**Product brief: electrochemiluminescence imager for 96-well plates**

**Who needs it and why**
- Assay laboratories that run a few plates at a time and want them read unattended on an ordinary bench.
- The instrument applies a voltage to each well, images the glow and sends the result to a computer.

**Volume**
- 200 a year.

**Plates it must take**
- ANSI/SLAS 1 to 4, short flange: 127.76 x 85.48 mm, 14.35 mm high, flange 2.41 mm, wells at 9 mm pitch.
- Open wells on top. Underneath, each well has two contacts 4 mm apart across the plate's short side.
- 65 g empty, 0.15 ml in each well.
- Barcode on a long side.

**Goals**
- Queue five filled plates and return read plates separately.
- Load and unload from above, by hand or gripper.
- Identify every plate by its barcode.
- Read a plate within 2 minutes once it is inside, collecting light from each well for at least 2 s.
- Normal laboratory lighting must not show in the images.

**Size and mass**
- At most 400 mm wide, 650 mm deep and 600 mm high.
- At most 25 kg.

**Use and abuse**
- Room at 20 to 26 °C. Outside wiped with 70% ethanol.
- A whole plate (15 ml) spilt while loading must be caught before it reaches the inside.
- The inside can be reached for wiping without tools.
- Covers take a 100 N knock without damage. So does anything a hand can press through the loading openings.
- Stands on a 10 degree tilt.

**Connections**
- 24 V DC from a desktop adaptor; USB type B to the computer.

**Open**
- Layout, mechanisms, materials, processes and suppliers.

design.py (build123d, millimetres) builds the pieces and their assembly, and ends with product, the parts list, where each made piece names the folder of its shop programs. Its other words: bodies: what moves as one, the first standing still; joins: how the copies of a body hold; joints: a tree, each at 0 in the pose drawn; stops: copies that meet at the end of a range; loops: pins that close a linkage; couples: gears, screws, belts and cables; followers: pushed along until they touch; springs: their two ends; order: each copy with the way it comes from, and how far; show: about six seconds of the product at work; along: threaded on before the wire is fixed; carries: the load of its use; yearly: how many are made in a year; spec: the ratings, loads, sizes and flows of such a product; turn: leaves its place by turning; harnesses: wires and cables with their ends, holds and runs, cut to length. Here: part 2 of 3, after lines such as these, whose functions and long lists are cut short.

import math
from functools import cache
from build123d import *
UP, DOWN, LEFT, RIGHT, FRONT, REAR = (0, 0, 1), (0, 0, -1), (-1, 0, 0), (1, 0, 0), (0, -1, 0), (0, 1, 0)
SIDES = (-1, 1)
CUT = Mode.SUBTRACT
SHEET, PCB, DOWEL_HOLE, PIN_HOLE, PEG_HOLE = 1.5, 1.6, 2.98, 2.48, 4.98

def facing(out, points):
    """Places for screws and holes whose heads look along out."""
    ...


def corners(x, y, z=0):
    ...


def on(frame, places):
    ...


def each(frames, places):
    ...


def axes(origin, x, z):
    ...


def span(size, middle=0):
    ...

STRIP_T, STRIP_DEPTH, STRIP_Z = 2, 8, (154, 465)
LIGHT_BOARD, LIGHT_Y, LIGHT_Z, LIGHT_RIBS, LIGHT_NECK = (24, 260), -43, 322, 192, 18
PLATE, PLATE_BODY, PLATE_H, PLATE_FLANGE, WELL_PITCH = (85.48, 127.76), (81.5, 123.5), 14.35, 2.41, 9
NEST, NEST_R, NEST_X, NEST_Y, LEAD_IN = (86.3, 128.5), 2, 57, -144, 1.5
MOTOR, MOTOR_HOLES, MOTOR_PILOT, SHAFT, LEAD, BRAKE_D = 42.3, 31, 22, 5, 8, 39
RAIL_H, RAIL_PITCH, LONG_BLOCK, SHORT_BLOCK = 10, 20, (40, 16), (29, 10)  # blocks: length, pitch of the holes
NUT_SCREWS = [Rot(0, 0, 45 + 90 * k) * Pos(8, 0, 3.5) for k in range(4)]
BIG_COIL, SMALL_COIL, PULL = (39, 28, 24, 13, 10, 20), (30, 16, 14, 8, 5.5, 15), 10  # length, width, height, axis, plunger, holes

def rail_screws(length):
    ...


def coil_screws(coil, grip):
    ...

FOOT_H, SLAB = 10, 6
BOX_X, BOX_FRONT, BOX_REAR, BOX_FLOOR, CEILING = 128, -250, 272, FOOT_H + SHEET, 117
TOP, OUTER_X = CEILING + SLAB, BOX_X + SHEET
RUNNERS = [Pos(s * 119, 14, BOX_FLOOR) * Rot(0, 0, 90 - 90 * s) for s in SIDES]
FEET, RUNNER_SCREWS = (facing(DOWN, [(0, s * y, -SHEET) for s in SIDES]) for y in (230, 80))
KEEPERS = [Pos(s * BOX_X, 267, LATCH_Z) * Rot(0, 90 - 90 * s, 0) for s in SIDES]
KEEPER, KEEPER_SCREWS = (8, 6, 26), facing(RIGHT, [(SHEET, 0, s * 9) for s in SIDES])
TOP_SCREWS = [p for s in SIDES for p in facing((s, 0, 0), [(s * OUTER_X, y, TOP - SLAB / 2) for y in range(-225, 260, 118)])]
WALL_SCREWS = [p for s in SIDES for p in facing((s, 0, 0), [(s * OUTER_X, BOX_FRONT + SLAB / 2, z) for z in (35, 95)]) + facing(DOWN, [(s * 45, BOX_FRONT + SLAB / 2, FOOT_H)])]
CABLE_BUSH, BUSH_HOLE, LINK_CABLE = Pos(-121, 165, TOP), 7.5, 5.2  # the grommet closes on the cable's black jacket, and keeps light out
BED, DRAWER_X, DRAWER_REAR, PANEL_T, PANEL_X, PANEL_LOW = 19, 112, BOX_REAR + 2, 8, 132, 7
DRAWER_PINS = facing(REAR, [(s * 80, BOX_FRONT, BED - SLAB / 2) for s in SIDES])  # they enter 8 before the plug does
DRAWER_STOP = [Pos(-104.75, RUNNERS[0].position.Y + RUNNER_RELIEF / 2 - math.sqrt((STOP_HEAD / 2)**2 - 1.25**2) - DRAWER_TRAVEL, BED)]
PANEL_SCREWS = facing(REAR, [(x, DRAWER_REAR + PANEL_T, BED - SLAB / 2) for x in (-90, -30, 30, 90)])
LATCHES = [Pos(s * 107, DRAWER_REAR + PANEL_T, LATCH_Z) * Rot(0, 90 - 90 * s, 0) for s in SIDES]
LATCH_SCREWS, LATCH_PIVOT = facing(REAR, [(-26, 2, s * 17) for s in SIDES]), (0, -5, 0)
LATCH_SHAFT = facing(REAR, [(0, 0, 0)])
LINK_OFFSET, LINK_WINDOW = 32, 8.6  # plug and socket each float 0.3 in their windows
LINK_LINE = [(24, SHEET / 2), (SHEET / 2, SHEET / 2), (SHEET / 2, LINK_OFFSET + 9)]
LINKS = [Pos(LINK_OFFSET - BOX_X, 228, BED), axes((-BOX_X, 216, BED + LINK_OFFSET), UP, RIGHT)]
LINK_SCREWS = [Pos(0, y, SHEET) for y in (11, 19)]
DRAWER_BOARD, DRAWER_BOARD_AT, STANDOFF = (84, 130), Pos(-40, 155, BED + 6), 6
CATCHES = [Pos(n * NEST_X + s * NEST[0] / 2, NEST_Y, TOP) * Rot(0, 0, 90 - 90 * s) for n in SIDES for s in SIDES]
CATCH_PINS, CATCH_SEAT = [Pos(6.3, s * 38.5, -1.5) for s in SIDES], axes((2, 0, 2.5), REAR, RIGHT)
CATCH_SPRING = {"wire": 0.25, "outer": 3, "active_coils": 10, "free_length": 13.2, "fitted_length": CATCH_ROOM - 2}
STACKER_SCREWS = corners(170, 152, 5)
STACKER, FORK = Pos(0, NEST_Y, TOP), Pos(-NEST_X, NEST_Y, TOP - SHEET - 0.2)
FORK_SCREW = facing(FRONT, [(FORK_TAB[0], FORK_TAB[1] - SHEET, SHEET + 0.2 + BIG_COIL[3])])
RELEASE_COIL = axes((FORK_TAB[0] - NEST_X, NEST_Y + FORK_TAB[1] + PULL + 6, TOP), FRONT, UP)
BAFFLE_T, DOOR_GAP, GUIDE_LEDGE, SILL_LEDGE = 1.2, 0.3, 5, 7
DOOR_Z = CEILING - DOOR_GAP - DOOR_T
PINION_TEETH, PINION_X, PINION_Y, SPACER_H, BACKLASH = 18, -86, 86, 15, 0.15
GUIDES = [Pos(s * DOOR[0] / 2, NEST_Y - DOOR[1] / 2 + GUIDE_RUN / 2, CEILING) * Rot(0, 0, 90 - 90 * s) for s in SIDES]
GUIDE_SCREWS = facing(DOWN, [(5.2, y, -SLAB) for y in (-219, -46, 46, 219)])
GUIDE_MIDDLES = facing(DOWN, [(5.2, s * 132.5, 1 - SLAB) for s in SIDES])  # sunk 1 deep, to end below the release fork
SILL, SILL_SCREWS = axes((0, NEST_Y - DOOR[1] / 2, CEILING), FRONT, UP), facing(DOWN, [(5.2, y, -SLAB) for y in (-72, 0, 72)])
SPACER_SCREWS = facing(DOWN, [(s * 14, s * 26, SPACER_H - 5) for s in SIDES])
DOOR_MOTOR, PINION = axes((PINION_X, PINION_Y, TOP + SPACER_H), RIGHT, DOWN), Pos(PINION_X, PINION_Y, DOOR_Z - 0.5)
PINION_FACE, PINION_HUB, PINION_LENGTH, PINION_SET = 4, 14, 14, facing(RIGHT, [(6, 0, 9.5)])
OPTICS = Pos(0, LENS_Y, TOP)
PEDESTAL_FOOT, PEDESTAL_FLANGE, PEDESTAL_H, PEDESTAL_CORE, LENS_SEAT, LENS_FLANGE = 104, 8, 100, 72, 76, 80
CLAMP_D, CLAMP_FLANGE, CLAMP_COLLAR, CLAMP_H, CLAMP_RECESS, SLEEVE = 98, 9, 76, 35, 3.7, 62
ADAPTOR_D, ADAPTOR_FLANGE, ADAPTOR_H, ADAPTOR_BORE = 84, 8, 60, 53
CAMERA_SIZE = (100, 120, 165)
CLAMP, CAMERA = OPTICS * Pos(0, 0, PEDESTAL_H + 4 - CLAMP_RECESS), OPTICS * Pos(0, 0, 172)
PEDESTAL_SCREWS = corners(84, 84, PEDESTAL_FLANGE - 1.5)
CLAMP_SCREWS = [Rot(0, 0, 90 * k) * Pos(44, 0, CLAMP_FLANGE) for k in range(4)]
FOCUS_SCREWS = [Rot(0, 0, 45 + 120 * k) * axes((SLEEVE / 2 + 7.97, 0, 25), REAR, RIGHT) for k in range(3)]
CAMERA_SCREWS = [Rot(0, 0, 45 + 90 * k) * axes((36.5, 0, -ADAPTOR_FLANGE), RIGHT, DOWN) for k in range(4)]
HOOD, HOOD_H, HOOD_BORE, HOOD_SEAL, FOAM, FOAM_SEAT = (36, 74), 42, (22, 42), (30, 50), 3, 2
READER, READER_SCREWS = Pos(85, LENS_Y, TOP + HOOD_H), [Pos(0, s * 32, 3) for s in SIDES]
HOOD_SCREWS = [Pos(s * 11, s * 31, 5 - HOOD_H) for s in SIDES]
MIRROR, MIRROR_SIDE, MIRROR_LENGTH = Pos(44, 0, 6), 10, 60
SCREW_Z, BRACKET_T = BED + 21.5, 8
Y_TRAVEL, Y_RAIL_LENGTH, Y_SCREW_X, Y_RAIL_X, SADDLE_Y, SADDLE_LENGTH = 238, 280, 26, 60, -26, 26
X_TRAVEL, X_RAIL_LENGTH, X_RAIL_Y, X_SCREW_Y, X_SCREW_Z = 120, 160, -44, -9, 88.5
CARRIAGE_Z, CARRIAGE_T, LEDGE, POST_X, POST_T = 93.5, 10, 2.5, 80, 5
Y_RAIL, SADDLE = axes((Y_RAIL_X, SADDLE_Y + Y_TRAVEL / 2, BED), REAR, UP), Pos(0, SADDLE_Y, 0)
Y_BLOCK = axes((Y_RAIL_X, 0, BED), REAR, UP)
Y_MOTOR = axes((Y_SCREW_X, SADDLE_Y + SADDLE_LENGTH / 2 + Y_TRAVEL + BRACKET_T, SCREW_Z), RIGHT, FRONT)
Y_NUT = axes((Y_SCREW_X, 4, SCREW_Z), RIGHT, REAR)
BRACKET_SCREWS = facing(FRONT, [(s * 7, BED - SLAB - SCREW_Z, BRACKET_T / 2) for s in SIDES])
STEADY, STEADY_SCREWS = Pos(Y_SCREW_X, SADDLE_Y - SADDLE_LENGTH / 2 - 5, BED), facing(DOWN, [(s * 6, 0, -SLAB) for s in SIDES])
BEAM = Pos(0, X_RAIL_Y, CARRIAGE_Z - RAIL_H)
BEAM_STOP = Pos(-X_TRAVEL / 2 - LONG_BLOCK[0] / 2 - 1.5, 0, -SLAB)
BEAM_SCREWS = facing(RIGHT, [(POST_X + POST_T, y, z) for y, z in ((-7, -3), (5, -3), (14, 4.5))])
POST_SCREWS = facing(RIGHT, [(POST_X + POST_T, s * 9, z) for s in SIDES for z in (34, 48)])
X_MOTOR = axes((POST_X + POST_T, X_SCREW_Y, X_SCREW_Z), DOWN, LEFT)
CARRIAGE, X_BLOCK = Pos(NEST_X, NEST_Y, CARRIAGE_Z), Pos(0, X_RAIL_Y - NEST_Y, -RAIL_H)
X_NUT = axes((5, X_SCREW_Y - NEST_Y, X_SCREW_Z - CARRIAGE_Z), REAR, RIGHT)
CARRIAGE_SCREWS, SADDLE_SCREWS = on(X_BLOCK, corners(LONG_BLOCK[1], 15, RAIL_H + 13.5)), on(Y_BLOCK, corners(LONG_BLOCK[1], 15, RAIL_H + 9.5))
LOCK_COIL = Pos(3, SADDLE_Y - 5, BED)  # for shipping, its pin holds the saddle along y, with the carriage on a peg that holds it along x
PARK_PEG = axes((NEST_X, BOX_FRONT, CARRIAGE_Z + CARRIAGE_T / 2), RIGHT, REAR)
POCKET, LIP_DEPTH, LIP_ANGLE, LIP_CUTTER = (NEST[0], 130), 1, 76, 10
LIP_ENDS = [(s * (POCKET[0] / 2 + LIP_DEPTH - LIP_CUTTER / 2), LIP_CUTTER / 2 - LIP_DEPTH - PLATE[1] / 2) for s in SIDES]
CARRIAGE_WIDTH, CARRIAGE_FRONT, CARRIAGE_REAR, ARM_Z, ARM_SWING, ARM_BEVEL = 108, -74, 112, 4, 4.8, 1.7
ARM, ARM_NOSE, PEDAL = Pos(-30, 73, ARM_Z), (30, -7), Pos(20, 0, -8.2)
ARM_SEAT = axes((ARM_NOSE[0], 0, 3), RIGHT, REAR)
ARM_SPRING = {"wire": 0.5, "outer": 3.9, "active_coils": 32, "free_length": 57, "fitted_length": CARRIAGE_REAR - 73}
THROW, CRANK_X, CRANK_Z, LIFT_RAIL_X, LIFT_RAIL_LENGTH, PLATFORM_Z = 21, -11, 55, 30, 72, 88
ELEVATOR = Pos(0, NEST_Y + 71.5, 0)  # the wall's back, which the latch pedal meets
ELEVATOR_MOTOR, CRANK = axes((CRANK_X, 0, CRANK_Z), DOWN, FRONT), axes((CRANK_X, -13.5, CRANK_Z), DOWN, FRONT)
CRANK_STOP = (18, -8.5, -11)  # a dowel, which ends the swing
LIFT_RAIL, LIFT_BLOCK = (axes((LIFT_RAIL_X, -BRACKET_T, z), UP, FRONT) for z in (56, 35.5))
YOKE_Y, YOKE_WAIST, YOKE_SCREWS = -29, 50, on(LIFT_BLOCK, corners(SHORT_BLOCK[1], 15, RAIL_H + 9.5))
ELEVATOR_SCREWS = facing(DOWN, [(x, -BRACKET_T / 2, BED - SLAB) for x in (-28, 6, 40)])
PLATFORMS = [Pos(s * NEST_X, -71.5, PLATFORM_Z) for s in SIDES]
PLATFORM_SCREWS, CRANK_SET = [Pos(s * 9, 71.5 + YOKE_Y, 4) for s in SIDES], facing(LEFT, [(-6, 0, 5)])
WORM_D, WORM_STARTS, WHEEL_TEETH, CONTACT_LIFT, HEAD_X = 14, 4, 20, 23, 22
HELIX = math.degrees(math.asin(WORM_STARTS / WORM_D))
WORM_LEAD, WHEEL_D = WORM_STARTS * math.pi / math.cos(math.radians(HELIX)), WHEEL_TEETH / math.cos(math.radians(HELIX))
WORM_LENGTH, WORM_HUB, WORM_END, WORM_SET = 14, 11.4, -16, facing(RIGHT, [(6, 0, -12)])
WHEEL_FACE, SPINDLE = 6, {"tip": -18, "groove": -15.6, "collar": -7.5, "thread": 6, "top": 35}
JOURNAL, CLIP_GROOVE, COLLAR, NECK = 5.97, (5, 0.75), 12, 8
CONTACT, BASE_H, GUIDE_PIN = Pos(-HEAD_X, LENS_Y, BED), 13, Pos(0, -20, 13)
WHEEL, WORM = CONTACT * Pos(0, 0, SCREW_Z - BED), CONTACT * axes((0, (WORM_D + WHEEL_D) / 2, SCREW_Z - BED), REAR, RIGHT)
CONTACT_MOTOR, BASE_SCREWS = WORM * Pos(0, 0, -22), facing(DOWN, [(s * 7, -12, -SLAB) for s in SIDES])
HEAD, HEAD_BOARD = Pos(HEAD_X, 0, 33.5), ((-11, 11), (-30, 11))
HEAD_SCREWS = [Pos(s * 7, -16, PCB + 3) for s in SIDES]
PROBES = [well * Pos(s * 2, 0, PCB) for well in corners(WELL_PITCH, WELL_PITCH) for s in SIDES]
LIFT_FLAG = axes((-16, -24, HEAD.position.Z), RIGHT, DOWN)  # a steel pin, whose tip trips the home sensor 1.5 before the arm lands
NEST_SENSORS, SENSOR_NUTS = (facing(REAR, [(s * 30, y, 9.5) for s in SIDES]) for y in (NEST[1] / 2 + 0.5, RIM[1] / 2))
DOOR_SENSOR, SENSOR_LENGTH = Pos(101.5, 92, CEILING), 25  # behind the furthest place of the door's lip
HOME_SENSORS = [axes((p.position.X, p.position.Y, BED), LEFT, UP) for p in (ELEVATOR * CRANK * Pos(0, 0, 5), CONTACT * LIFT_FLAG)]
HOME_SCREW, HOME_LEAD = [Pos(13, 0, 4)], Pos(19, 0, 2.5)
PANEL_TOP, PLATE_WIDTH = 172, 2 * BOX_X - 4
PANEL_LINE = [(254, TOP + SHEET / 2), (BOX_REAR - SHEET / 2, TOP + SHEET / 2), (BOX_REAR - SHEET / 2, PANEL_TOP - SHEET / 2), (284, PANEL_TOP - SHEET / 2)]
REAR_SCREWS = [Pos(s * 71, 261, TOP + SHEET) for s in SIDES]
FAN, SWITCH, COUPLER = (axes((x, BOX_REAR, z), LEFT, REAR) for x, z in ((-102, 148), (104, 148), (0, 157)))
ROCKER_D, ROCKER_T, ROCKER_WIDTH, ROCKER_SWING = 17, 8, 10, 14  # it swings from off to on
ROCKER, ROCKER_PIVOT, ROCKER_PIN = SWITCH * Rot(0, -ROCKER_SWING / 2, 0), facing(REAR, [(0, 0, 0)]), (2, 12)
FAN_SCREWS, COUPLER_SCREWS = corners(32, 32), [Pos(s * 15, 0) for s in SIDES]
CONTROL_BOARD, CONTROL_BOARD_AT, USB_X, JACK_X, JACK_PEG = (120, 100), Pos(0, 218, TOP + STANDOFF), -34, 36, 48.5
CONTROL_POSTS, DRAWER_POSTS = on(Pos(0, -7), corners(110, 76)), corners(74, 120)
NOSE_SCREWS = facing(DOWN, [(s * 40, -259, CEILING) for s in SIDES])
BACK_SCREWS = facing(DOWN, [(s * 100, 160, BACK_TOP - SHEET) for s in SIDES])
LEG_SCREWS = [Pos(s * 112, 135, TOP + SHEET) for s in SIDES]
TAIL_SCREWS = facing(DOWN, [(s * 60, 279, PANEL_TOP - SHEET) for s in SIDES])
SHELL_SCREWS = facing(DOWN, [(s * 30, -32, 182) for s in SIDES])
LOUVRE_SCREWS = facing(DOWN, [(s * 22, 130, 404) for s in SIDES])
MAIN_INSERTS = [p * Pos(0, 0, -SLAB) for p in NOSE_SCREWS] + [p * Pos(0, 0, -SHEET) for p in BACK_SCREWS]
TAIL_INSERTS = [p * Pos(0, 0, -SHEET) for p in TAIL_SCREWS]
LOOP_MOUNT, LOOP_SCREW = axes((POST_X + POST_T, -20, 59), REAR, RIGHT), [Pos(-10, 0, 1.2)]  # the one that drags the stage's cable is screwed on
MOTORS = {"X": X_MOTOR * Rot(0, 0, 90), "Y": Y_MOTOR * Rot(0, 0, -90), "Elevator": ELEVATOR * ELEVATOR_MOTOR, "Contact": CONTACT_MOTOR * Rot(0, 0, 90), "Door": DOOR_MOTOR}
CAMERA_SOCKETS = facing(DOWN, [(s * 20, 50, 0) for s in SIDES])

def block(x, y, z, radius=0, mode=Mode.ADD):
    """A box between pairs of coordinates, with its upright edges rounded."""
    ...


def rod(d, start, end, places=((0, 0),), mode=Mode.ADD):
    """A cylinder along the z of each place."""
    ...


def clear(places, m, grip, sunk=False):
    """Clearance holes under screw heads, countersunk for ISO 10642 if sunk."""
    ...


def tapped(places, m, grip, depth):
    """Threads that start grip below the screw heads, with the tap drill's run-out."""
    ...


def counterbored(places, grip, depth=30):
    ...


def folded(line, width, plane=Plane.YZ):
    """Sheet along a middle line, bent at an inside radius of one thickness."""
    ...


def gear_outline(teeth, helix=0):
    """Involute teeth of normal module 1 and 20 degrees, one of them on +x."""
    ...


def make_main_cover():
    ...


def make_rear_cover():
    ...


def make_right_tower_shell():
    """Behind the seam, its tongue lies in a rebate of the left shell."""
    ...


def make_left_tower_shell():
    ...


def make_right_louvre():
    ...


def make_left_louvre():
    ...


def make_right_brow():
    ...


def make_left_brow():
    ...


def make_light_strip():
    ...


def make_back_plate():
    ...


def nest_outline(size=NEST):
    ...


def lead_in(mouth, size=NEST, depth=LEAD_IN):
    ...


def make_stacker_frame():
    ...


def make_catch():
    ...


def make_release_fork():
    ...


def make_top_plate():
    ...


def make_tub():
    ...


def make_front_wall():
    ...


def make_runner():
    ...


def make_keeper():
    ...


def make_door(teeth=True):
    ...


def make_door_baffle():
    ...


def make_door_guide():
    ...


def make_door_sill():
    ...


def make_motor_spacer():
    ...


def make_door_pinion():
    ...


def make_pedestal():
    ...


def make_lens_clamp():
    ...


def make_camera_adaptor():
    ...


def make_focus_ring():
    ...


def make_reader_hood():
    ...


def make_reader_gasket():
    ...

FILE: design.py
def make_rear_panel():
    board = TOP + STANDOFF + PCB
    with BuildPart() as panel:
        add(folded(PANEL_LINE, PLATE_WIDTH))
        clear(REAR_SCREWS + TAIL_SCREWS + on(COUPLER, COUPLER_SCREWS), 3, SHEET)
        clear(on(FAN, FAN_SCREWS), 4, SHEET)
        with BuildSketch(FAN):
            for y in (-14, -7, 0, 7, 14):
                with Locations((0, y)):
                    SlotOverall(2 * math.sqrt(18**2 - y**2), 5)
        with BuildSketch(SWITCH):
            Rectangle(19.2, 12.9)
        with BuildSketch(COUPLER, *facing(REAR, [(USB_X, BOX_REAR, board + 5.5)])):  # USB type B
            RectangleRounded(13.5, 12.5, 1)
        extrude(amount=-SHEET, mode=CUT)
        rod(11, 0, -SHEET, facing(REAR, [(JACK_X, BOX_REAR, board + 6.5)]), CUT)
    return panel.part


def make_drawer_floor():
    with BuildPart() as floor:
        block(span(2 * DRAWER_X), (BOX_FRONT + SLAB, DRAWER_REAR), (BED - SLAB, BED))
        chamfer(floor.edges().filter_by(Axis.Z).group_by(Axis.Y)[0], 4)
        sunk = on(Y_MOTOR, BRACKET_SCREWS) + on(CONTACT_MOTOR, BRACKET_SCREWS) + on(STEADY, STEADY_SCREWS) + on(ELEVATOR, ELEVATOR_SCREWS)
        clear(sunk + on(CONTACT, BASE_SCREWS) + on(LOCK_COIL, coil_screws(SMALL_COIL, SLAB)), 3, SLAB, sunk=True)
        rod(3, 0, -15, on(Y_RAIL, rail_screws(Y_RAIL_LENGTH)) + on(DRAWER_BOARD_AT, DRAWER_POSTS) + on(LINKS[0], LINK_SCREWS), CUT)
        rod(3, 0, -15, each(HOME_SENSORS, HOME_SCREW) + DRAWER_STOP, CUT)
        tapped(PANEL_SCREWS, 3, PANEL_T, 9)
        rod(3.2, SLAB, 21, DRAWER_PINS, CUT)
        with Locations(*DRAWER_PINS), Locations((0, 0, SLAB)):
            Cone(2.3, 0, 2.3, align=(Align.CENTER, Align.CENTER, Align.MIN), mode=CUT)
    return floor.part


def make_end_panel():
    with BuildPart() as panel:
        block(span(2 * PANEL_X), (DRAWER_REAR, DRAWER_REAR + PANEL_T), (PANEL_LOW, TOP))
        fillet(panel.edges().filter_by(Axis.Y), 3)
        for latch in LATCHES:
            with BuildSketch(latch * axes((-26, 0, 0), RIGHT, FRONT)):
                RectangleRounded(75.6, 24.4, 6.2)
            extrude(amount=PANEL_T, mode=CUT)
            rod(3, 0, -12, on(latch, LATCH_SCREWS), CUT)
        clear(PANEL_SCREWS, 3, PANEL_T)
    return panel.part


def make_panel_gasket():
    with BuildPart() as gasket:
        block(span(2 * PANEL_X), (PANEL_LOW, TOP), (0, FOAM), 3)
        block(span(2 * BOX_X - 8), (BED - SLAB - 0.5, CEILING - 2), (0, FOAM), 3, CUT)
    return gasket.part


def make_link_bracket():
    with BuildPart() as bracket:
        add(folded(LINK_LINE, 16))
        block(span(LINK_WINDOW), (0, SHEET), span(LINK_WINDOW, LINK_OFFSET), mode=CUT)
        clear(LINK_SCREWS, 3, SHEET)
    return bracket.part


def motor_seat(place):
    rod(MOTOR_PILOT + 0.1, 0, BRACKET_T, [place], CUT)
    counterbored(on(place, corners(MOTOR_HOLES, MOTOR_HOLES, 4.5)), 4.5)


def make_motor_bracket():
    with BuildPart() as bracket:
        block(span(44), span(2 * (SCREW_Z - BED)), (0, BRACKET_T), 1)
        motor_seat(Pos())
        tapped(BRACKET_SCREWS, 3, SLAB, 7)
    return bracket.part


def make_screw_steady():
    with BuildPart() as steady:
        block(span(22), span(10), (0, SCREW_Z - BED + 10))
        rod(8.3, -5, 5, facing(REAR, [(0, 0, SCREW_Z - BED)]), CUT)
        tapped(STEADY_SCREWS, 3, SLAB, 7)
    return steady.part


def make_saddle():
    seat = BED + RAIL_H
    with BuildPart() as saddle:
        block((Y_SCREW_X - 12, POST_X), span(SADDLE_LENGTH), (BED + 2, 53))
        block((Y_RAIL_X - 15, POST_X), span(SADDLE_LENGTH), (BED, seat), mode=CUT)
        fillet(saddle.edges().sort_by_distance((Y_RAIL_X - 15, 0, seat))[0], 4.5)
        block((0, Y_SCREW_X + 13), (Y_NUT.position.Y, 20), (BED, 60), mode=CUT)
        rod(10.4, 0, -20, [Y_NUT], CUT)
        tapped(on(Y_NUT, NUT_SCREWS), 3, 3.5, 6)
        counterbored(SADDLE_SCREWS, 9.5)
        tapped(POST_SCREWS, 3, POST_T, 6)
        rod(6.5, 0, -6, facing(LEFT, [(Y_SCREW_X - 12, LOCK_COIL.position.Y - SADDLE_Y, BED + SMALL_COIL[3])]), CUT)  # for the shipping lock
    return saddle.part


def make_stage_post():
    with BuildPart() as post:
        with BuildSketch(Plane.YZ.offset(POST_X)) as outline:
            Polygon((-40, 29), (-12, 29), (-12, 52), (13, 66), (13, 110), (-30.5, 110), (-30.5, 92.5), (-56, 92.5), (-56, 72), (-40, 52), align=None)
            fillet(outline.vertices(), 3.1)
        extrude(amount=POST_T)
        rod(MOTOR_PILOT + 0.1, 0, POST_T, [X_MOTOR], CUT)
        clear(on(X_MOTOR, corners(MOTOR_HOLES, MOTOR_HOLES, POST_T)) + on(SADDLE, POST_SCREWS), 3, POST_T)
        clear(on(BEAM, BEAM_SCREWS), 3, POST_T, sunk=True)
        rod(3, 0, -10, on(LOOP_MOUNT, LOOP_SCREW), CUT)
    return post.part


def make_stage_beam():
    with BuildPart() as beam:
        block((-87, POST_X), (-12, 17), (-SLAB, 0))
        block((-87, POST_X), (11, 17), (0, 9))
        rod(3, 0, -10, rail_screws(X_RAIL_LENGTH), CUT)
        rod(DOWEL_HOLE, 0, SLAB, [BEAM_STOP], CUT)
        tapped(BEAM_SCREWS, 3, POST_T, 8)
    return beam.part


def make_carriage():
    with BuildPart() as carriage:
        block(span(CARRIAGE_WIDTH), (CARRIAGE_FRONT, CARRIAGE_REAR), (0, CARRIAGE_T), 5)
        block(span(80), span(122), (0, LEDGE), 4, CUT)
        pocket = Plane((0, (POCKET[1] - PLATE[1]) / 2, LEDGE))
        extrude(pocket * nest_outline(POCKET), CARRIAGE_T, mode=CUT)
        lead_in(pocket.offset(CARRIAGE_T - LEDGE), POCKET)
        with BuildSketch(Plane.XY.offset(LEDGE)):
            SlotCenterPoint((0, LIP_ENDS[1][1]), LIP_ENDS[1], LIP_CUTTER)
        extrude(amount=4.5, taper=90 - LIP_ANGLE, mode=CUT)
        rod(4.4, 0, LEDGE, corners(80, 60), CUT)  # the camera finds the stage by these half rounds
        block(span(CARRIAGE_WIDTH), (NEST[1] / 2 - 8, 81), (ARM_Z, CARRIAGE_T), mode=CUT)
        block((0, CARRIAGE_WIDTH), span(MIRROR_LENGTH + 1), (MIRROR.position.Z, CARRIAGE_T), mode=CUT)
        rod(6, 0, -4.5, facing(FRONT, [(0, CARRIAGE_FRONT, CARRIAGE_T / 2)]), CUT)  # for the parking peg
        x, y, _ = (ARM * PEDAL).position
        block(span(7, x), (y - 4.8, y + 3), (0, ARM_Z), 2.1, CUT)
        rod(3, 0, -10, [ARM], CUT)
        rod(4.2, 0, 45, [ARM * ARM_SEAT], CUT)
        clear(CARRIAGE_SCREWS, 3, 14)
    return carriage.part


def make_latch_arm():
    x, y = ARM_NOSE
    with BuildPart() as arm:
        with BuildSketch() as outline:
            Polygon((-5, -4.5), (x - 5, -4.5), (x - 5, y), (x + 5, y), (x + 5, 4.5), (-5, 4.5), align=None)
            fillet([v for v in outline.vertices() if v.Y > y], 1.5)
        extrude(amount=5.9)
        chamfer(arm.edges().group_by(Axis.Y)[0].sort_by(Axis.Z)[0], ARM_BEVEL)
        rod(4, 0, 6, mode=CUT)
        rod(DOWEL_HOLE, 0, 15, [PEDAL], CUT)
        rod(4.2, 0, 5, [ARM_SEAT], CUT)
    return arm.part


def make_nut_bracket():
    _, y, z = X_NUT.position
    with BuildPart() as bracket:
        block(span(24), (CARRIAGE_REAR - 24, CARRIAGE_REAR + 6), (CARRIAGE_T, 13.5))
        block(span(24), (CARRIAGE_REAR, CARRIAGE_REAR + 6), (3, 13.5))
        block(span(10), (CARRIAGE_REAR, y + 11), (3, 13.5))
        fillet([e for e in bracket.edges().filter_by(Axis.Z) if abs(e.center().X) < 6 and e.center().Y < y], 4.5)
        block(span(10), span(22, y), (z - 11, 3))
        rod(10.4, 0, -10, [X_NUT], CUT)
        rod(3, -3.5, -14, on(X_NUT, NUT_SCREWS), CUT)
        clear(CARRIAGE_SCREWS, 3, 3.5)
    return bracket.part


def make_elevator_wall():
    with BuildPart() as wall:
        with BuildSketch(Plane.XZ) as outline:
            Polygon((-36, BED), (46, BED), (56, 80), (56, 92.5), (-76, 92.5), (-76, 84), (-36, 76), align=None)
            fillet([v for v in outline.vertices() if 70 < v.Y < 78], 8)
        extrude(amount=BRACKET_T)
        motor_seat(ELEVATOR_MOTOR)
        rod(3, 0, -12, on(LIFT_RAIL, rail_screws(LIFT_RAIL_LENGTH)), CUT)
        tapped(ELEVATOR_SCREWS, 3, SLAB, 7)
        rod(DOWEL_HOLE, -BRACKET_T, BRACKET_T, [CRANK * Pos(CRANK_STOP)], CUT)
    return wall.part


def make_crank():
    with BuildPart() as crank:
        with BuildSketch():
            SlotCenterPoint((THROW / 2, 0), (0, 0), 14)
        extrude(amount=10)
        rod(SHAFT, 0, 10, mode=CUT)
        rod(3, 0, 10, [(THROW, 0)], CUT)
        rod(3, 2, -6, CRANK_SET, CUT)
    return crank.part


def make_yoke():
    with BuildPart() as yoke:
        with BuildSketch(Plane.XZ.offset(-YOKE_Y)):
            with Locations((0, BED + 2)):
                Rectangle(2 * NEST_X + 30, PLATFORM_Z - BED - 2, align=(Align.CENTER, Align.MIN))
            with Locations((0, YOKE_WAIST)):
                RectangleRounded(2 * NEST_X - 30, 60, 7, align=(Align.CENTER, Align.MIN), mode=CUT)
            with Locations((CRANK_X, CRANK_Z - THROW)):
                SlotCenterToCenter(2 * THROW + 1, 10.1, mode=CUT)
        extrude(amount=4, both=True)
        block(span(23, LIFT_RAIL_X), (YOKE_Y, -BRACKET_T - RAIL_H), (BED + 2, YOKE_WAIST))
        counterbored(YOKE_SCREWS, 9.5)
        tapped([p for platform in PLATFORMS for p in on(platform, PLATFORM_SCREWS)], 3, 4, 9)
    return yoke.part


def make_platform():
    with BuildPart() as platform:
        block(span(66), span(104), (0, 4), 6)
        clear(PLATFORM_SCREWS, 3, 4, sunk=True)
    return platform.part


def make_lift_base():
    with BuildPart() as base:
        block(span(22), (-28, 10), (0, BASE_H), 2)
        rod(8, 0, BASE_H, mode=CUT)
        block(span(14), (-7, 20), (0, 6), 5, CUT)
        rod(5, 0, -BASE_H, [GUIDE_PIN], CUT)
        tapped(BASE_SCREWS, 3, SLAB, 7)
    return base.part


def make_worm():
    r, start = WORM_D / 2, -WORM_LEAD
    half = lambda q: WORM_LEAD / WORM_STARTS / 4 + BACKLASH / 2 + (q - r) * math.tan(math.radians(20))
    with BuildPart() as groove:
        with BuildSketch(Plane.XZ):
            Polygon(*[(q, s * half(q)) for q, s in ((r - 1.25, -1), (r + 1.2, -1), (r + 1.2, 1), (r - 1.25, 1))], align=None)
        sweep(path=Edge.make_helix(WORM_LEAD, WORM_LEAD, r), is_frenet=True)
    with BuildPart() as worm:
        with Locations(Rot(0, 0, 40)):
            Cylinder(r + 1, WORM_LENGTH)
        for k in range(2 * WORM_STARTS):
            add(Pos(0, 0, start + k // WORM_STARTS * WORM_LEAD) * Rot(0, 0, 360 * k / WORM_STARTS) * groove.part, mode=CUT)
        rod(WORM_HUB, WORM_END, 0)
        rod(SHAFT, WORM_END, WORM_LENGTH, mode=CUT)
        rod(3, 0, -6, WORM_SET, CUT)
    return worm.part


def make_geared_screw():
    twist = math.degrees(WHEEL_FACE * math.tan(math.radians(HELIX)) / (WHEEL_D / 2))
    teeth = Pos(0, 0, -WHEEL_FACE / 2) * Rot(0, 0, -twist / 2) * gear_outline(WHEEL_TEETH, HELIX)
    with BuildPart() as screw:
        add(Solid.extrude_linear_with_rotation(teeth, (0, 0, -WHEEL_FACE / 2), (0, 0, WHEEL_FACE), twist))
        rod(JOURNAL, SPINDLE["tip"], SPINDLE["groove"] - CLIP_GROOVE[1])
        rod(CLIP_GROOVE[0], SPINDLE["tip"], 0)  # DIN 6799
        rod(JOURNAL, SPINDLE["groove"], 0)
        rod(COLLAR, SPINDLE["collar"], 0)
        rod(NECK, 0, SPINDLE["thread"])
        rod(10, SPINDLE["thread"], SPINDLE["top"])
        ends = screw.edges().filter_by(GeomType.CIRCLE).sort_by(Axis.Z)
        chamfer([ends[0], ends[-1]], 0.5)
    return screw.part


def make_contact_arm():
    top = HEAD.position.Z
    with BuildPart() as arm:
        with BuildSketch(Plane.XY.offset(top)) as outline:
            Polygon((-20, -30), (HEAD_X + 11, -30), (HEAD_X + 11, 8), (-7, 8), (-20, -21), align=None)
            fillet(outline.vertices(), 4)
        extrude(amount=-8)
        block(span(18, HEAD_X), (-7.5, 12), (top - 2, top), 3.5, CUT)  # room for the probes' tails
        rod(14, 0, top - BASE_H, [GUIDE_PIN])
        rod(6.1, 0, 40, [GUIDE_PIN], CUT)
        rod(11, 40 - CONTACT_LIFT, 40, [GUIDE_PIN], CUT)
        rod(10, 0, top, mode=CUT)
        rod(3, 0, -15, on(HEAD, HEAD_SCREWS), CUT)
        rod(2.9, 0, 8, [LIFT_FLAG], CUT)
    return arm.part


def make_contact_platform():
    with BuildPart() as platform:
        block(span(22), (-21, 11), (PCB, PCB + 3), 3)
        block(span(22), span(22), (PCB, PCB + 14), 3)
        rod(1.8, 0, 14, PROBES, CUT)
        rod(2.5, 0, 20, mode=CUT)  # for the pipe of the alignment light
        rod(4.5, PCB, PCB + 1.5, mode=CUT)
        clear(HEAD_SCREWS, 3, 3)
    return platform.part


def board(x, y, holes):
    with BuildPart() as bare:
        block(x, y, (0, PCB))
        rod(3.2, -10, 10, holes, CUT)
    return bare.part


def make_control_board():
    return board(*map(span, CONTROL_BOARD), CONTROL_POSTS) - Pos(JACK_X, JACK_PEG) * Cylinder(0.8, 4 * PCB)


def make_drawer_board():
    return board(*map(span, DRAWER_BOARD), DRAWER_POSTS)


def make_contact_board():
    return board(*HEAD_BOARD, HEAD_SCREWS) - [p * Cylinder(0.5, 4 * PCB) for p in PROBES]


def make_light_board():
    with BuildPart() as bare:
        with BuildSketch():
            Rectangle(*LIGHT_BOARD)
            with GridLocations(LIGHT_NECK + 10, LIGHT_RIBS, 2, 2):
                RectangleRounded(10, 2.8, 0.6, mode=CUT)
        extrude(amount=PCB)
    return bare.part


def coil_spring(wire, outer, fitted_length, **winding):
    with BuildPart() as spring:
        rod(outer, 0, fitted_length)
        rod(outer - 2 * wire, 0, fitted_length, mode=CUT)
    return spring.part


def make_catch_spring():
    return coil_spring(**CATCH_SPRING)


def make_latch_spring():
    return coil_spring(**ARM_SPRING)


# Bought parts


def turned(*steps, bore=0):
    """A round part from its steps: diameter, from, to."""
    with BuildPart() as part:
        for step in steps:
            rod(*step)
        if bore:
            rod(bore, -100, 100, mode=CUT)
    return part.part


def socketed(part, key, top, depth):
    with BuildPart() as screw:
        add(part)
        with BuildSketch(Plane.XY.offset(top)):
            RegularPolygon(key / 2, 6, major_radius=False)
        extrude(amount=-depth, mode=CUT)
    return screw.part


@cache
def make_screw(standard):
    kind, size = standard.split()
    m, length = map(float, size.lstrip("M").split("x"))
    head, key = {
        "ISO4762": ([(m / 2, 0), (0.75 * m + 0.5, 0), (0.75 * m + 0.5, m)], m / 2 + 1),
        "ISO7380": ([(m / 2, 0), (0.95 * m, 0), (0.92 * m, 0.17 * m), (0.42 * m, 0.55 * m)], 2),
        "ISO10642": ([(m / 2, -0.62 * m), (1.12 * m, 0)], 2),
        "ISO4026": ([(m / 2, 0)], m / 2),
        "TAPPING": ([(m / 2, 0), (0.95 * m, 0), (0.95 * m, 0.48 * m), (0.62 * m, 0.83 * m)], 2),
    }[kind]
    with BuildPart() as screw:
        with BuildSketch(Plane.XZ):
            Polygon((0, -length), (0.38 * m, -length), (m / 2, 0.12 * m - length), *head, (0, head[-1][1]), align=None)
        revolve(axis=Axis.Z)
    return socketed(screw.part, key, head[-1][1], 0.4 * m)


@cache
def make_dowel(d, length):
    with BuildPart() as pin:
        rod(d, 0, length)
        chamfer(pin.edges().filter_by(GeomType.CIRCLE), d / 10)
    return pin.part


@cache
def make_hexagon(height, stud=0, m=3, flats=5.5):
    """A nut, or with a stud a standoff."""
    with BuildPart() as part:
        with BuildSketch():
            RegularPolygon(flats / 2, 6, major_radius=False)
        extrude(amount=height)
        rod(m, height, 0.8 if stud else 0, mode=CUT)
        if stud:
            rod(m, 0, -stud)
    return part.part


def make_foot():
    with BuildPart() as foot:
        Cone(10, 8.4, FOOT_H, align=(Align.CENTER, Align.CENTER, Align.MIN))
        rod(6, 0, -15)
    return foot.part


@cache
def make_motor(length, shaft=SHAFT):
    with BuildPart() as motor:
        block(span(MOTOR), span(MOTOR), (-length, 0))
        chamfer(motor.edges().filter_by(Axis.Z), 4.5)
        rod(MOTOR_PILOT, 0, 2)
        rod(shaft + 0.1, -20, 2, mode=CUT)
        rod(3, 0, -4.5, corners(MOTOR_HOLES, MOTOR_HOLES), CUT)
        block(span(16), (-MOTOR / 2, 6 - MOTOR / 2), span(5, 5.5 - length), mode=CUT)  # JST PH socket
    return motor.part


@cache
def make_motor_shaft():
    with BuildPart() as shaft:
        rod(SHAFT, -19.9, 24)
        block((2, 3), span(SHAFT), (4, 24), mode=CUT)
    return shaft.part


def make_lead_nut():
    with BuildPart() as nut:
        add(turned((10.2, -10, 5), (22, 0, 3.5), bore=8))
        rod(3.5, 0, -3.5, NUT_SCREWS, CUT)
    return nut.part


def rail_bar(length, play=0):
    half = [(4.5, -2 * play), (4.5, 2.9), (3.7, 3.8), (3.7, 4.4), (4.5, 5.2), (4.5, 6.5 + play)]
    with BuildPart() as bar:
        with BuildSketch(Plane.YZ):
            Polygon(*[(s * (y + play), z) for s in (1, -1) for y, z in half[::s]], align=None)
        extrude(amount=length / 2, both=True)
    return bar.part


def make_rail(length):
    with BuildPart() as rail:
        add(rail_bar(length))
        rod(3.5, 0, -3, rail_screws(length), CUT)
        rod(6, 0, 4, rail_screws(length), CUT)
    return rail.part


def make_rail_block(length, holes):
    with BuildPart() as slider:
        block(span(length), span(20), (2, RAIL_H))
        add(rail_bar(length, 0.05), mode=CUT)
        rod(3, 0, -3, corners(holes, 15, RAIL_H), CUT)
    return slider.part


def make_solenoid(coil):
    length, width, height, axis, plunger, _ = coil
    with BuildPart() as frame:
        block((-length, 0), span(width), (0, height))
        rod(plunger + 0.1, 0, -14 - PULL, facing(RIGHT, [(0, 0, axis)]), CUT)
        rod(3, 0, -3, coil_screws(coil, 0), CUT)
    return frame.part


def make_plunger(coil):
    with BuildPart() as plunger:
        tip = facing(RIGHT, [(PULL + 6, 0, coil[3])])
        rod(coil[4], 0, -PULL - 20, tip)
        rod(3, 0, -6, tip, CUT)
    return plunger.part


def make_lens():
    with BuildPart() as lens:
        add(turned((69, 2, PEDESTAL_H), (LENS_SEAT - 0.05, PEDESTAL_H - 7, PEDESTAL_H), (LENS_FLANGE, PEDESTAL_H, PEDESTAL_H + 4), (50, PEDESTAL_H, 165)))
        rod(60, 2, 5, mode=CUT)
        rod(40, 162, 165, mode=CUT)
    return lens.part

def make_camera():
    width, depth, height = CAMERA_SIZE
    with BuildPart() as camera:
        block(span(width), span(depth), (0, height))
        chamfer(camera.edges().filter_by(Axis.Z), 18)
        rod(40, 0, 4, mode=CUT)
        with Locations(*CAMERA_SOCKETS):
            Box(8.5, 7.8, 18, mode=CUT)
        rod(4, -ADAPTOR_FLANGE, -ADAPTOR_FLANGE - 10, CAMERA_SCREWS, CUT)
        with BuildSketch(*[axes((s * width / 2, 0, 70), REAR, (s, 0, 0)) for s in SIDES]), GridLocations(12, 17, 5, 5):
            Rectangle(9, 14)
        extrude(amount=-2, mode=CUT)
    return camera.part


def make_reader():
    with BuildPart() as reader:
        block(span(44), span(52), (0, 36), 5)
        block(span(16), span(74), (0, 3), 4)
        block(span(22), span(26), (0, 1), mode=CUT)
        clear(READER_SCREWS, 3, 3)
    return reader.part


def make_fan():
    with BuildPart() as fan:
        block(span(40), span(40), (-10, 0), 3)
        rod(37.4, -10, 0, mode=CUT)
        rod(21, -10, 0)
        with Locations((0, 0, -5)), PolarLocations(14.5, 7):
            Box(9.5, 8, 0.8, rotation=(40, 0, 0))
        rod(3.3, 0, -10, FAN_SCREWS, CUT)
    return fan.part


def make_switch():
    """The floor of the well stops the rocker at off and at on."""
    well = ROCKER_D / 2 * math.sin(math.asin(ROCKER_T / ROCKER_D) + math.radians(ROCKER_SWING / 2))
    with BuildPart() as switch:
        block(span(21), span(15), (0, 2))
        block(span(19), span(12.7), (-11, 0))
        for s in SIDES:
            block(span(0.8, s * 3.5), span(4.8), (-17.1, -11))
            block(span(1, s * 9.6), span(5), (-4, -SHEET))
        block(span(ROCKER_D + 0.4), span(ROCKER_WIDTH + 0.4), (-well, 2), mode=CUT)
        rod(ROCKER_PIN[0], *span(ROCKER_PIN[1]), ROCKER_PIVOT, CUT)
    return switch.part


def make_rocker():
    with BuildPart() as rocker:
        rod(ROCKER_D, *span(ROCKER_WIDTH), ROCKER_PIVOT)
        block(span(ROCKER_D), span(ROCKER_WIDTH), span(ROCKER_T), mode=Mode.INTERSECT)
        rod(ROCKER_PIN[0] - 0.05, *span(ROCKER_PIN[1] - 0.2), ROCKER_PIVOT)
    return rocker.part


def make_coupler():
    with BuildPart() as coupler:
        block(span(38), span(12), (-8, 0), 5)
        block(span(18), span(16), (-24, 0), 2)
        block(span(8.5), span(7.8), (-9, 0), mode=CUT)
        rod(3, 0, -8, COUPLER_SCREWS, CUT)
    return coupler.part


def make_link_half(socket):
    with BuildPart() as half:
        block(span(8), (-2, 7), span(8))
        block(span(12), (-9 if socket else -2, 0), span(12))
        block(span(LINK_WINDOW + 1.2), (SHEET, 4), span(3))
        block(span(7 + 0.2 * socket), (-9 if socket else -8.9, -3 if socket else 0), span(7 + 0.2 * socket), mode=CUT if socket else Mode.ADD)
        chamfer(half.edges().group_by(Axis.Y)[0].sort_by(SortBy.LENGTH)[:4], 0.8)
    return half.part


def make_latch_housing():
    """A closed cup: only the round shaft passes its floor, through a seal."""
    with BuildPart() as housing:
        block((-62, 11.5), (-14, 0), span(24))
        fillet(housing.edges().filter_by(Axis.Y), 6)
        block((-66, 14), (0, 2), span(42))
        block((-59, 9), (-10, 2), span(18), mode=CUT)
        rod(6, 0, -14, LATCH_SHAFT, CUT)
        clear(LATCH_SCREWS, 3, 2)
    return housing.part


def make_latch_pawl():
    """Two nuts set the pawl along its shaft, to suit the keeper."""
    with BuildPart() as pawl:
        rod(5.96, -2, -26, LATCH_SHAFT)
        rod(10, -15, -24, LATCH_SHAFT)
        block((0, 19), (-21, -18), span(8))
        rod(3, -6, 6, [LATCH_PIVOT])
    return pawl.part


def make_latch_lever():
    with BuildPart() as lever:
        rod(9.95, -6, 6, [LATCH_PIVOT])
        block((-38, 0), (-2, 1), span(12))
        block(span(11), (-11, 1), span(6.2), mode=CUT)
        rod(3.05, -6, 6, [LATCH_PIVOT], CUT)
    return lever.part


def make_mirror():
    with BuildPart() as prism:
        with BuildSketch(Plane.XZ):
            Polygon((0, 0), (MIRROR_SIDE, 0), (MIRROR_SIDE, MIRROR_SIDE), align=None)
        extrude(amount=MIRROR_LENGTH / 2, both=True)
    return prism.part


def make_home_sensor():
    with BuildPart() as sensor:
        block((-4, 8), span(8), (0, 7))
        block((-4, HOME_LEAD.position.X), span(8), (0, 4))
        clear(HOME_SCREW, 3, 4)
    return sensor.part


@cache
def make_tie_mount(screwed=False):
    with BuildPart() as mount:
        block((-14 if screwed else -6, 6), span(12), (0, 1.2), 1)
        if screwed:
            clear(LOOP_SCREW, 3, 1.2)
        block(span(7), span(4), (0, 3.6))
        block(span(3.2), span(4), (1.2, 2.6), mode=CUT)
    return mount.part


def make_microplate():
    with BuildPart() as plate:
        block(*map(span, PLATE), (0, PLATE_FLANGE), 3.2)
        block(*map(span, PLATE_BODY), (0, PLATE_H), 2)
        block(span(PLATE[0] - 3), span(PLATE[1] - 3), (0, 1), 2, CUT)
        rod(6.6, 2, PLATE_H, GridLocations(WELL_PITCH, WELL_PITCH, 8, 12).locations, CUT)
    return plate.part


def motor_screws(motor, grip):
    return on(motor, corners(MOTOR_HOLES, MOTOR_HOLES, grip))


# Each kind of screw: its standard, and its places by what it holds
SCREWS = {
    "Cap screw M3x8": ("ISO4762 M3x8", {
        "y rail": on(Y_RAIL, rail_screws(Y_RAIL_LENGTH)), "x rail": on(BEAM, rail_screws(X_RAIL_LENGTH)),
        "lift rail": on(ELEVATOR * LIFT_RAIL, rail_screws(LIFT_RAIL_LENGTH)),
        "y motor": motor_screws(Y_MOTOR, 4.5), "x motor": motor_screws(X_MOTOR, POST_T),
        "elevator motor": motor_screws(ELEVATOR * ELEVATOR_MOTOR, 4.5), "contact motor": motor_screws(CONTACT_MOTOR, 4.5),
        "y nut": on(SADDLE * Y_NUT, NUT_SCREWS), "x nut": on(CARRIAGE * X_NUT, NUT_SCREWS),
        "door motor": motor_screws(DOOR_MOTOR, 4.5), "home sensors": each(HOME_SENSORS, HOME_SCREW)}),
    "Cap screw M3x10": ("ISO4762 M3x10", {
        "stacker": on(STACKER, STACKER_SCREWS), "post": on(SADDLE, POST_SCREWS), "nose": NOSE_SCREWS,
        "spacer": on(DOOR_MOTOR, SPACER_SCREWS), "hood": on(READER, HOOD_SCREWS), "reader": on(READER, READER_SCREWS)}),
    "Cap screw M3x12": ("ISO4762 M3x12", {"saddle": on(SADDLE, SADDLE_SCREWS), "yoke": on(ELEVATOR, YOKE_SCREWS), "head": on(CONTACT * HEAD, HEAD_SCREWS)}),
    "Cap screw M3x16": ("ISO4762 M3x16", {"carriage": on(CARRIAGE, CARRIAGE_SCREWS), "end panel": PANEL_SCREWS}),
    "Cap screw M4x12": ("ISO4762 M4x12", {"pedestal": on(OPTICS, PEDESTAL_SCREWS)}),
    "Cap screw M4x16": ("ISO4762 M4x16", {"clamp": on(CLAMP, CLAMP_SCREWS), "camera": on(CAMERA, CAMERA_SCREWS)}),
    "Button screw M3x6": ("ISO7380 M3x6", {
        "control board": on(CONTROL_BOARD_AT * Pos(0, 0, PCB), CONTROL_POSTS), "drawer board": on(DRAWER_BOARD_AT * Pos(0, 0, PCB), DRAWER_POSTS),
        "plug bracket": on(LINKS[0], LINK_SCREWS), "socket bracket": [p * Pos(0, 0, -2 * SHEET) * Rot(180, 0, 0) for p in on(LINKS[1], LINK_SCREWS)],
        "coupler": on(COUPLER, COUPLER_SCREWS),
        "rear panel": REAR_SCREWS, "back plate": BACK_SCREWS, "legs": LEG_SCREWS, "rear cover": TAIL_SCREWS, "loop": on(LOOP_MOUNT, LOOP_SCREW)}),
    "Fork screw, thread lock": ("ISO7380 M3x6", {"fork": on(FORK, FORK_SCREW)}),
    "Button screw M3x8": ("ISO7380 M3x8", {
        "top plate": TOP_SCREWS, "front wall": WALL_SCREWS, "runners": each(RUNNERS, RUNNER_SCREWS),
        "keepers": each(KEEPERS, KEEPER_SCREWS), "latches": each(LATCHES, LATCH_SCREWS)}),
    "Sunk screw M3x8, thread lock": ("ISO10642 M3x8", {"release": on(RELEASE_COIL, coil_screws(BIG_COIL, SLAB)), "lock": on(LOCK_COIL, coil_screws(SMALL_COIL, SLAB))}),
    "Sunk screw M3x10": ("ISO10642 M3x10", {"guides": each(GUIDES, GUIDE_SCREWS), "sill": on(SILL, SILL_SCREWS)}),
    "Guide screw": ("ISO10642 M3x8", {"guide middles": each(GUIDES, GUIDE_MIDDLES)}),
    "Sunk screw M3x12": ("ISO10642 M3x12", {
        "y bracket": on(Y_MOTOR, BRACKET_SCREWS), "contact bracket": on(CONTACT_MOTOR, BRACKET_SCREWS),
        "steady": on(STEADY, STEADY_SCREWS), "elevator": on(ELEVATOR, ELEVATOR_SCREWS), "lift base": on(CONTACT, BASE_SCREWS),
        "beam": on(BEAM, BEAM_SCREWS), "platforms": each(on(ELEVATOR, PLATFORMS), PLATFORM_SCREWS)}),
    "Set screw M3x4, thread lock": ("ISO4026 M3x4", {"pinion": on(PINION, PINION_SET), "crank": on(ELEVATOR * CRANK, CRANK_SET), "worm": on(WORM, WORM_SET)}),
    "Set screw M4x8, thread lock": ("ISO4026 M4x8", {"focus": on(CLAMP, FOCUS_SCREWS)}),
    "Tower screw": ("TAPPING 2.9x9.5", {"tower": SHELL_SCREWS + LOUVRE_SCREWS}),
    "Fan screw": ("TAPPING 4.2x9.5", {"fan": on(FAN, FAN_SCREWS)}),
}


def screw_copies(name):
    standard, uses = SCREWS[name]
    return [place * make_screw(standard) for places in uses.values() for place in places]


if __name__ == "__main__":
    inside, posts = Pos(0, 0, -SHEET), on(CONTROL_BOARD_AT, CONTROL_POSTS) + on(DRAWER_BOARD_AT, DRAWER_POSTS)
    assembly = Compound(children=[
        Location() * make_main_cover(),  # Main cover
        Location() * make_rear_cover(),  # Rear cover
        Location() * make_back_plate(),  # Back plate
        Location() * make_right_tower_shell(),  # Right tower shell
        Location() * make_left_tower_shell(),  # Left tower shell
        Location() * make_right_louvre(),  # Right louvre
        Location() * make_left_louvre(),  # Left louvre
        Location() * make_right_brow(),  # Right brow
        Location() * make_left_brow(),  # Left brow
        Location(Plane.YZ.offset(-STRIP_T / 2)) * make_light_strip(),  # Light strip
        axes((0, LIGHT_Y + PCB, LIGHT_Z), RIGHT, FRONT) * make_light_board(),  # Light board
        *[p * turned((4, -4, 0), bore=3) for p in MAIN_INSERTS + TAIL_INSERTS],  # Insert
        Location() * make_tub(),  # Tub
        Location() * make_front_wall(),  # Front wall
        *[p * make_dowel(3, 20) for p in DRAWER_PINS],  # Drawer pin
        PARK_PEG * make_dowel(5, 35),  # Parking peg
        Location() * make_top_plate(),  # Top plate
        *[p * make_runner() for p in RUNNERS],  # Runner
        *[p * make_foot() for p in each(RUNNERS, FEET)],  # Foot
        *[p * make_keeper() for p in KEEPERS],  # Keeper
        CABLE_BUSH * turned((10, 0, 1.5), (BUSH_HOLE, -SLAB, 0), (9, -SLAB - 1, -SLAB), bore=LINK_CABLE),  # Cable grommet
        STACKER * make_stacker_frame(),  # Stacker frame
        *[STACKER * p * turned((4, 0, SENSOR_LENGTH)) for p in NEST_SENSORS],  # Nest sensor
        *[STACKER * p * make_hexagon(2.2, m=4, flats=7) for p in SENSOR_NUTS],  # Nest sensor nut
        *[p * make_catch() for p in CATCHES],  # Catch
        *[p * CATCH_SEAT * make_catch_spring() for p in CATCHES],  # Catch spring
        *[p * make_dowel(2.5, 8) for p in each(CATCHES[:2], CATCH_PINS)],  # Catch pin
        FORK * make_release_fork(),  # Release fork
        RELEASE_COIL * make_solenoid(BIG_COIL),  # Release solenoid
        RELEASE_COIL * make_plunger(BIG_COIL),  # Release plunger
        Pos(0, NEST_Y, DOOR_Z) * make_door(),  # Door
        Pos(0, NEST_Y, CEILING - BAFFLE_T) * make_door_baffle(),  # Door baffle
        *[p * make_door_guide() for p in GUIDES],  # Door guide
        SILL * make_door_sill(),  # Door sill
        DOOR_SENSOR * turned((8, 0, SENSOR_LENGTH)),  # Door sensor
        DOOR_SENSOR * Pos(0, 0, SLAB) * make_hexagon(4, m=8, flats=13),  # Door sensor nut
        DOOR_MOTOR * make_motor_spacer(),  # Motor spacer
        MOTORS["Door"] * make_motor(34),  # Door motor
        DOOR_MOTOR * make_motor_shaft(),  # Door motor shaft
        PINION * make_door_pinion(),  # Door pinion
        OPTICS * make_pedestal(),  # Pedestal
        OPTICS * make_lens(),  # Lens
        CLAMP * make_lens_clamp(),  # Lens clamp
        CAMERA * make_camera_adaptor(),  # Camera adaptor
        CLAMP * Pos(0, 0, CLAMP_H) * make_focus_ring(),  # Focus ring
        CAMERA * make_camera(),  # Camera
        READER * make_reader_hood(),  # Reader hood
        *[READER * Pos(0, 0, z) * make_reader_gasket() for z in (FOAM_SEAT - FOAM - HOOD_H, -FOAM_SEAT)],  # Reader gasket
        READER * make_reader(),  # Barcode reader
        Location() * make_rear_panel(),  # Rear panel
        FAN * inside * make_fan(),  # Fan
        SWITCH * make_switch(),  # Power switch
        ROCKER * make_rocker(),  # Power switch rocker
        COUPLER * inside * make_coupler(),  # Camera socket
        CONTROL_BOARD_AT * make_control_board(),  # Control board
        DRAWER_BOARD_AT * make_drawer_board(),  # Drawer board
        *[p * Pos(0, 0, -STANDOFF) * make_hexagon(STANDOFF, 6) for p in posts],  # Standoff
        *[p * make_link_bracket() for p in LINKS],  # Link bracket
        *[p * make_hexagon(2.4) for p in on(LINKS[1], LINK_SCREWS)],  # Nut
        LINKS[0] * Pos(0, 0, LINK_OFFSET) * make_link_half(False),  # Drawer plug
        LINKS[1] * Pos(0, 0, LINK_OFFSET) * make_link_half(True),  # Drawer socket
        Location() * make_drawer_floor(),  # Drawer floor
        Location() * make_end_panel(),  # End panel
        axes((0, DRAWER_REAR, 0), RIGHT, FRONT) * make_panel_gasket(),  # Panel gasket
        *[p * make_latch_housing() for p in LATCHES],  # Drawer latch
        *[p * make_latch_pawl() for p in LATCHES],  # Drawer latch pawl
        *[p * make_latch_lever() for p in LATCHES],  # Drawer latch lever
        *[p * make_dowel(3, 14) for p in (BEAM * BEAM_STOP, CARRIAGE * ARM * PEDAL, ELEVATOR * CRANK * Pos(CRANK_STOP))],  # Dowel
        *[p * make_motor_bracket() for p in (Y_MOTOR, CONTACT_MOTOR)],  # Motor bracket
        MOTORS["Y"] * make_motor(40, 8),  # Y motor
        Y_MOTOR * turned((8, -19.9, 300)),  # Y lead screw
        SADDLE * Y_NUT * make_lead_nut(),  # Y nut
        Y_RAIL * make_rail(Y_RAIL_LENGTH),  # Y rail
        SADDLE * Y_BLOCK * make_rail_block(*LONG_BLOCK),  # Y rail block
        STEADY * make_screw_steady(),  # Screw steady
        LOCK_COIL * make_solenoid(SMALL_COIL),  # Lock solenoid
        LOCK_COIL * make_plunger(SMALL_COIL),  # Lock plunger
        SADDLE * make_saddle(),  # Saddle
        Location() * make_stage_post(),  # Stage post
        BEAM * make_stage_beam(),  # Stage beam
        BEAM * make_rail(X_RAIL_LENGTH),  # X rail
        MOTORS["X"] * make_motor(34, 8),  # X motor
        X_MOTOR * turned((8, -19.9, 150)),  # X lead screw
        CARRIAGE * X_NUT * make_lead_nut(),  # X nut
        CARRIAGE * X_BLOCK * make_rail_block(*LONG_BLOCK),  # X rail block
        CARRIAGE * make_carriage(),  # Carriage
        CARRIAGE * MIRROR * make_mirror(),  # Barcode mirror
        CARRIAGE * make_nut_bracket(),  # Nut bracket
        CARRIAGE * ARM * make_latch_arm(),  # Latch arm
        CARRIAGE * ARM * socketed(turned((3, -4, 0), (3.96, 0, 6), (7, 6, 9)), 2, 9, 2),  # Latch pivot
        CARRIAGE * ARM * ARM_SEAT * make_latch_spring(),  # Latch spring
        CARRIAGE * Pos(0, 0, LEDGE) * make_microplate(),  # Microplate
        ELEVATOR * make_elevator_wall(),  # Elevator wall
        MOTORS["Elevator"] * (make_motor(40) + turned((BRAKE_D, -60, -40))),  # Elevator motor
        ELEVATOR * ELEVATOR_MOTOR * Rot(0, 0, 180) * make_motor_shaft(),  # Elevator motor shaft
        ELEVATOR * CRANK * make_crank(),  # Crank
        ELEVATOR * CRANK * Pos(THROW, 0, 10) * socketed(turned((3, -8, 0), (6, 0, 1), (10, 1, 8)), 2, 8, 2),  # Cam follower
        ELEVATOR * LIFT_RAIL * make_rail(LIFT_RAIL_LENGTH),  # Elevator rail
        ELEVATOR * LIFT_BLOCK * make_rail_block(*SHORT_BLOCK),  # Elevator rail block
        ELEVATOR * make_yoke(),  # Yoke
        *[ELEVATOR * p * make_platform() for p in PLATFORMS],  # Platform
        MOTORS["Contact"] * make_motor(34),  # Contact motor
        CONTACT_MOTOR * make_motor_shaft(),  # Contact motor shaft
        WORM * make_worm(),  # Worm
        CONTACT * make_lift_base(),  # Lift base
        WHEEL * Pos(0, 0, SPINDLE["collar"]) * turned((8, -8, 0), (12, -1, 0), bore=6.02),  # Bush
        WHEEL * make_geared_screw(),  # Geared screw
        WHEEL * Pos(0, 0, SPINDLE["groove"] - 0.72) * (turned((11, 0, 0.7), bore=5) - Pos(0, 4) * Box(4.1, 8, 2)),  # Retaining clip
        CONTACT * GUIDE_PIN * socketed(turned((5, -9.5, 0), (5.98, 0, 40), (10, 40, 44.5)), 3, 44.5, 2.5),  # Guide pin
        CONTACT * make_contact_arm(),  # Contact arm
        CONTACT * LIFT_FLAG * make_dowel(3, 26),  # Flag pin
        CONTACT * HEAD * make_contact_board(),  # Contact board
        CONTACT * HEAD * make_contact_platform(),  # Contact platform
        CONTACT * HEAD * Pos(0, 0, PCB) * turned((2.6, 2, 14)),  # Light pipe
        *[CONTACT * HEAD * p * (turned((0.9, -3, 0), (1.7, 0, 17)) - turned((1, 9, 17))) for p in PROBES],  # Probe
        *[CONTACT * HEAD * p * turned((0.94, 11, 21.9)) for p in PROBES],  # Probe tip
        *[p * make_home_sensor() for p in HOME_SENSORS],  # Home sensor
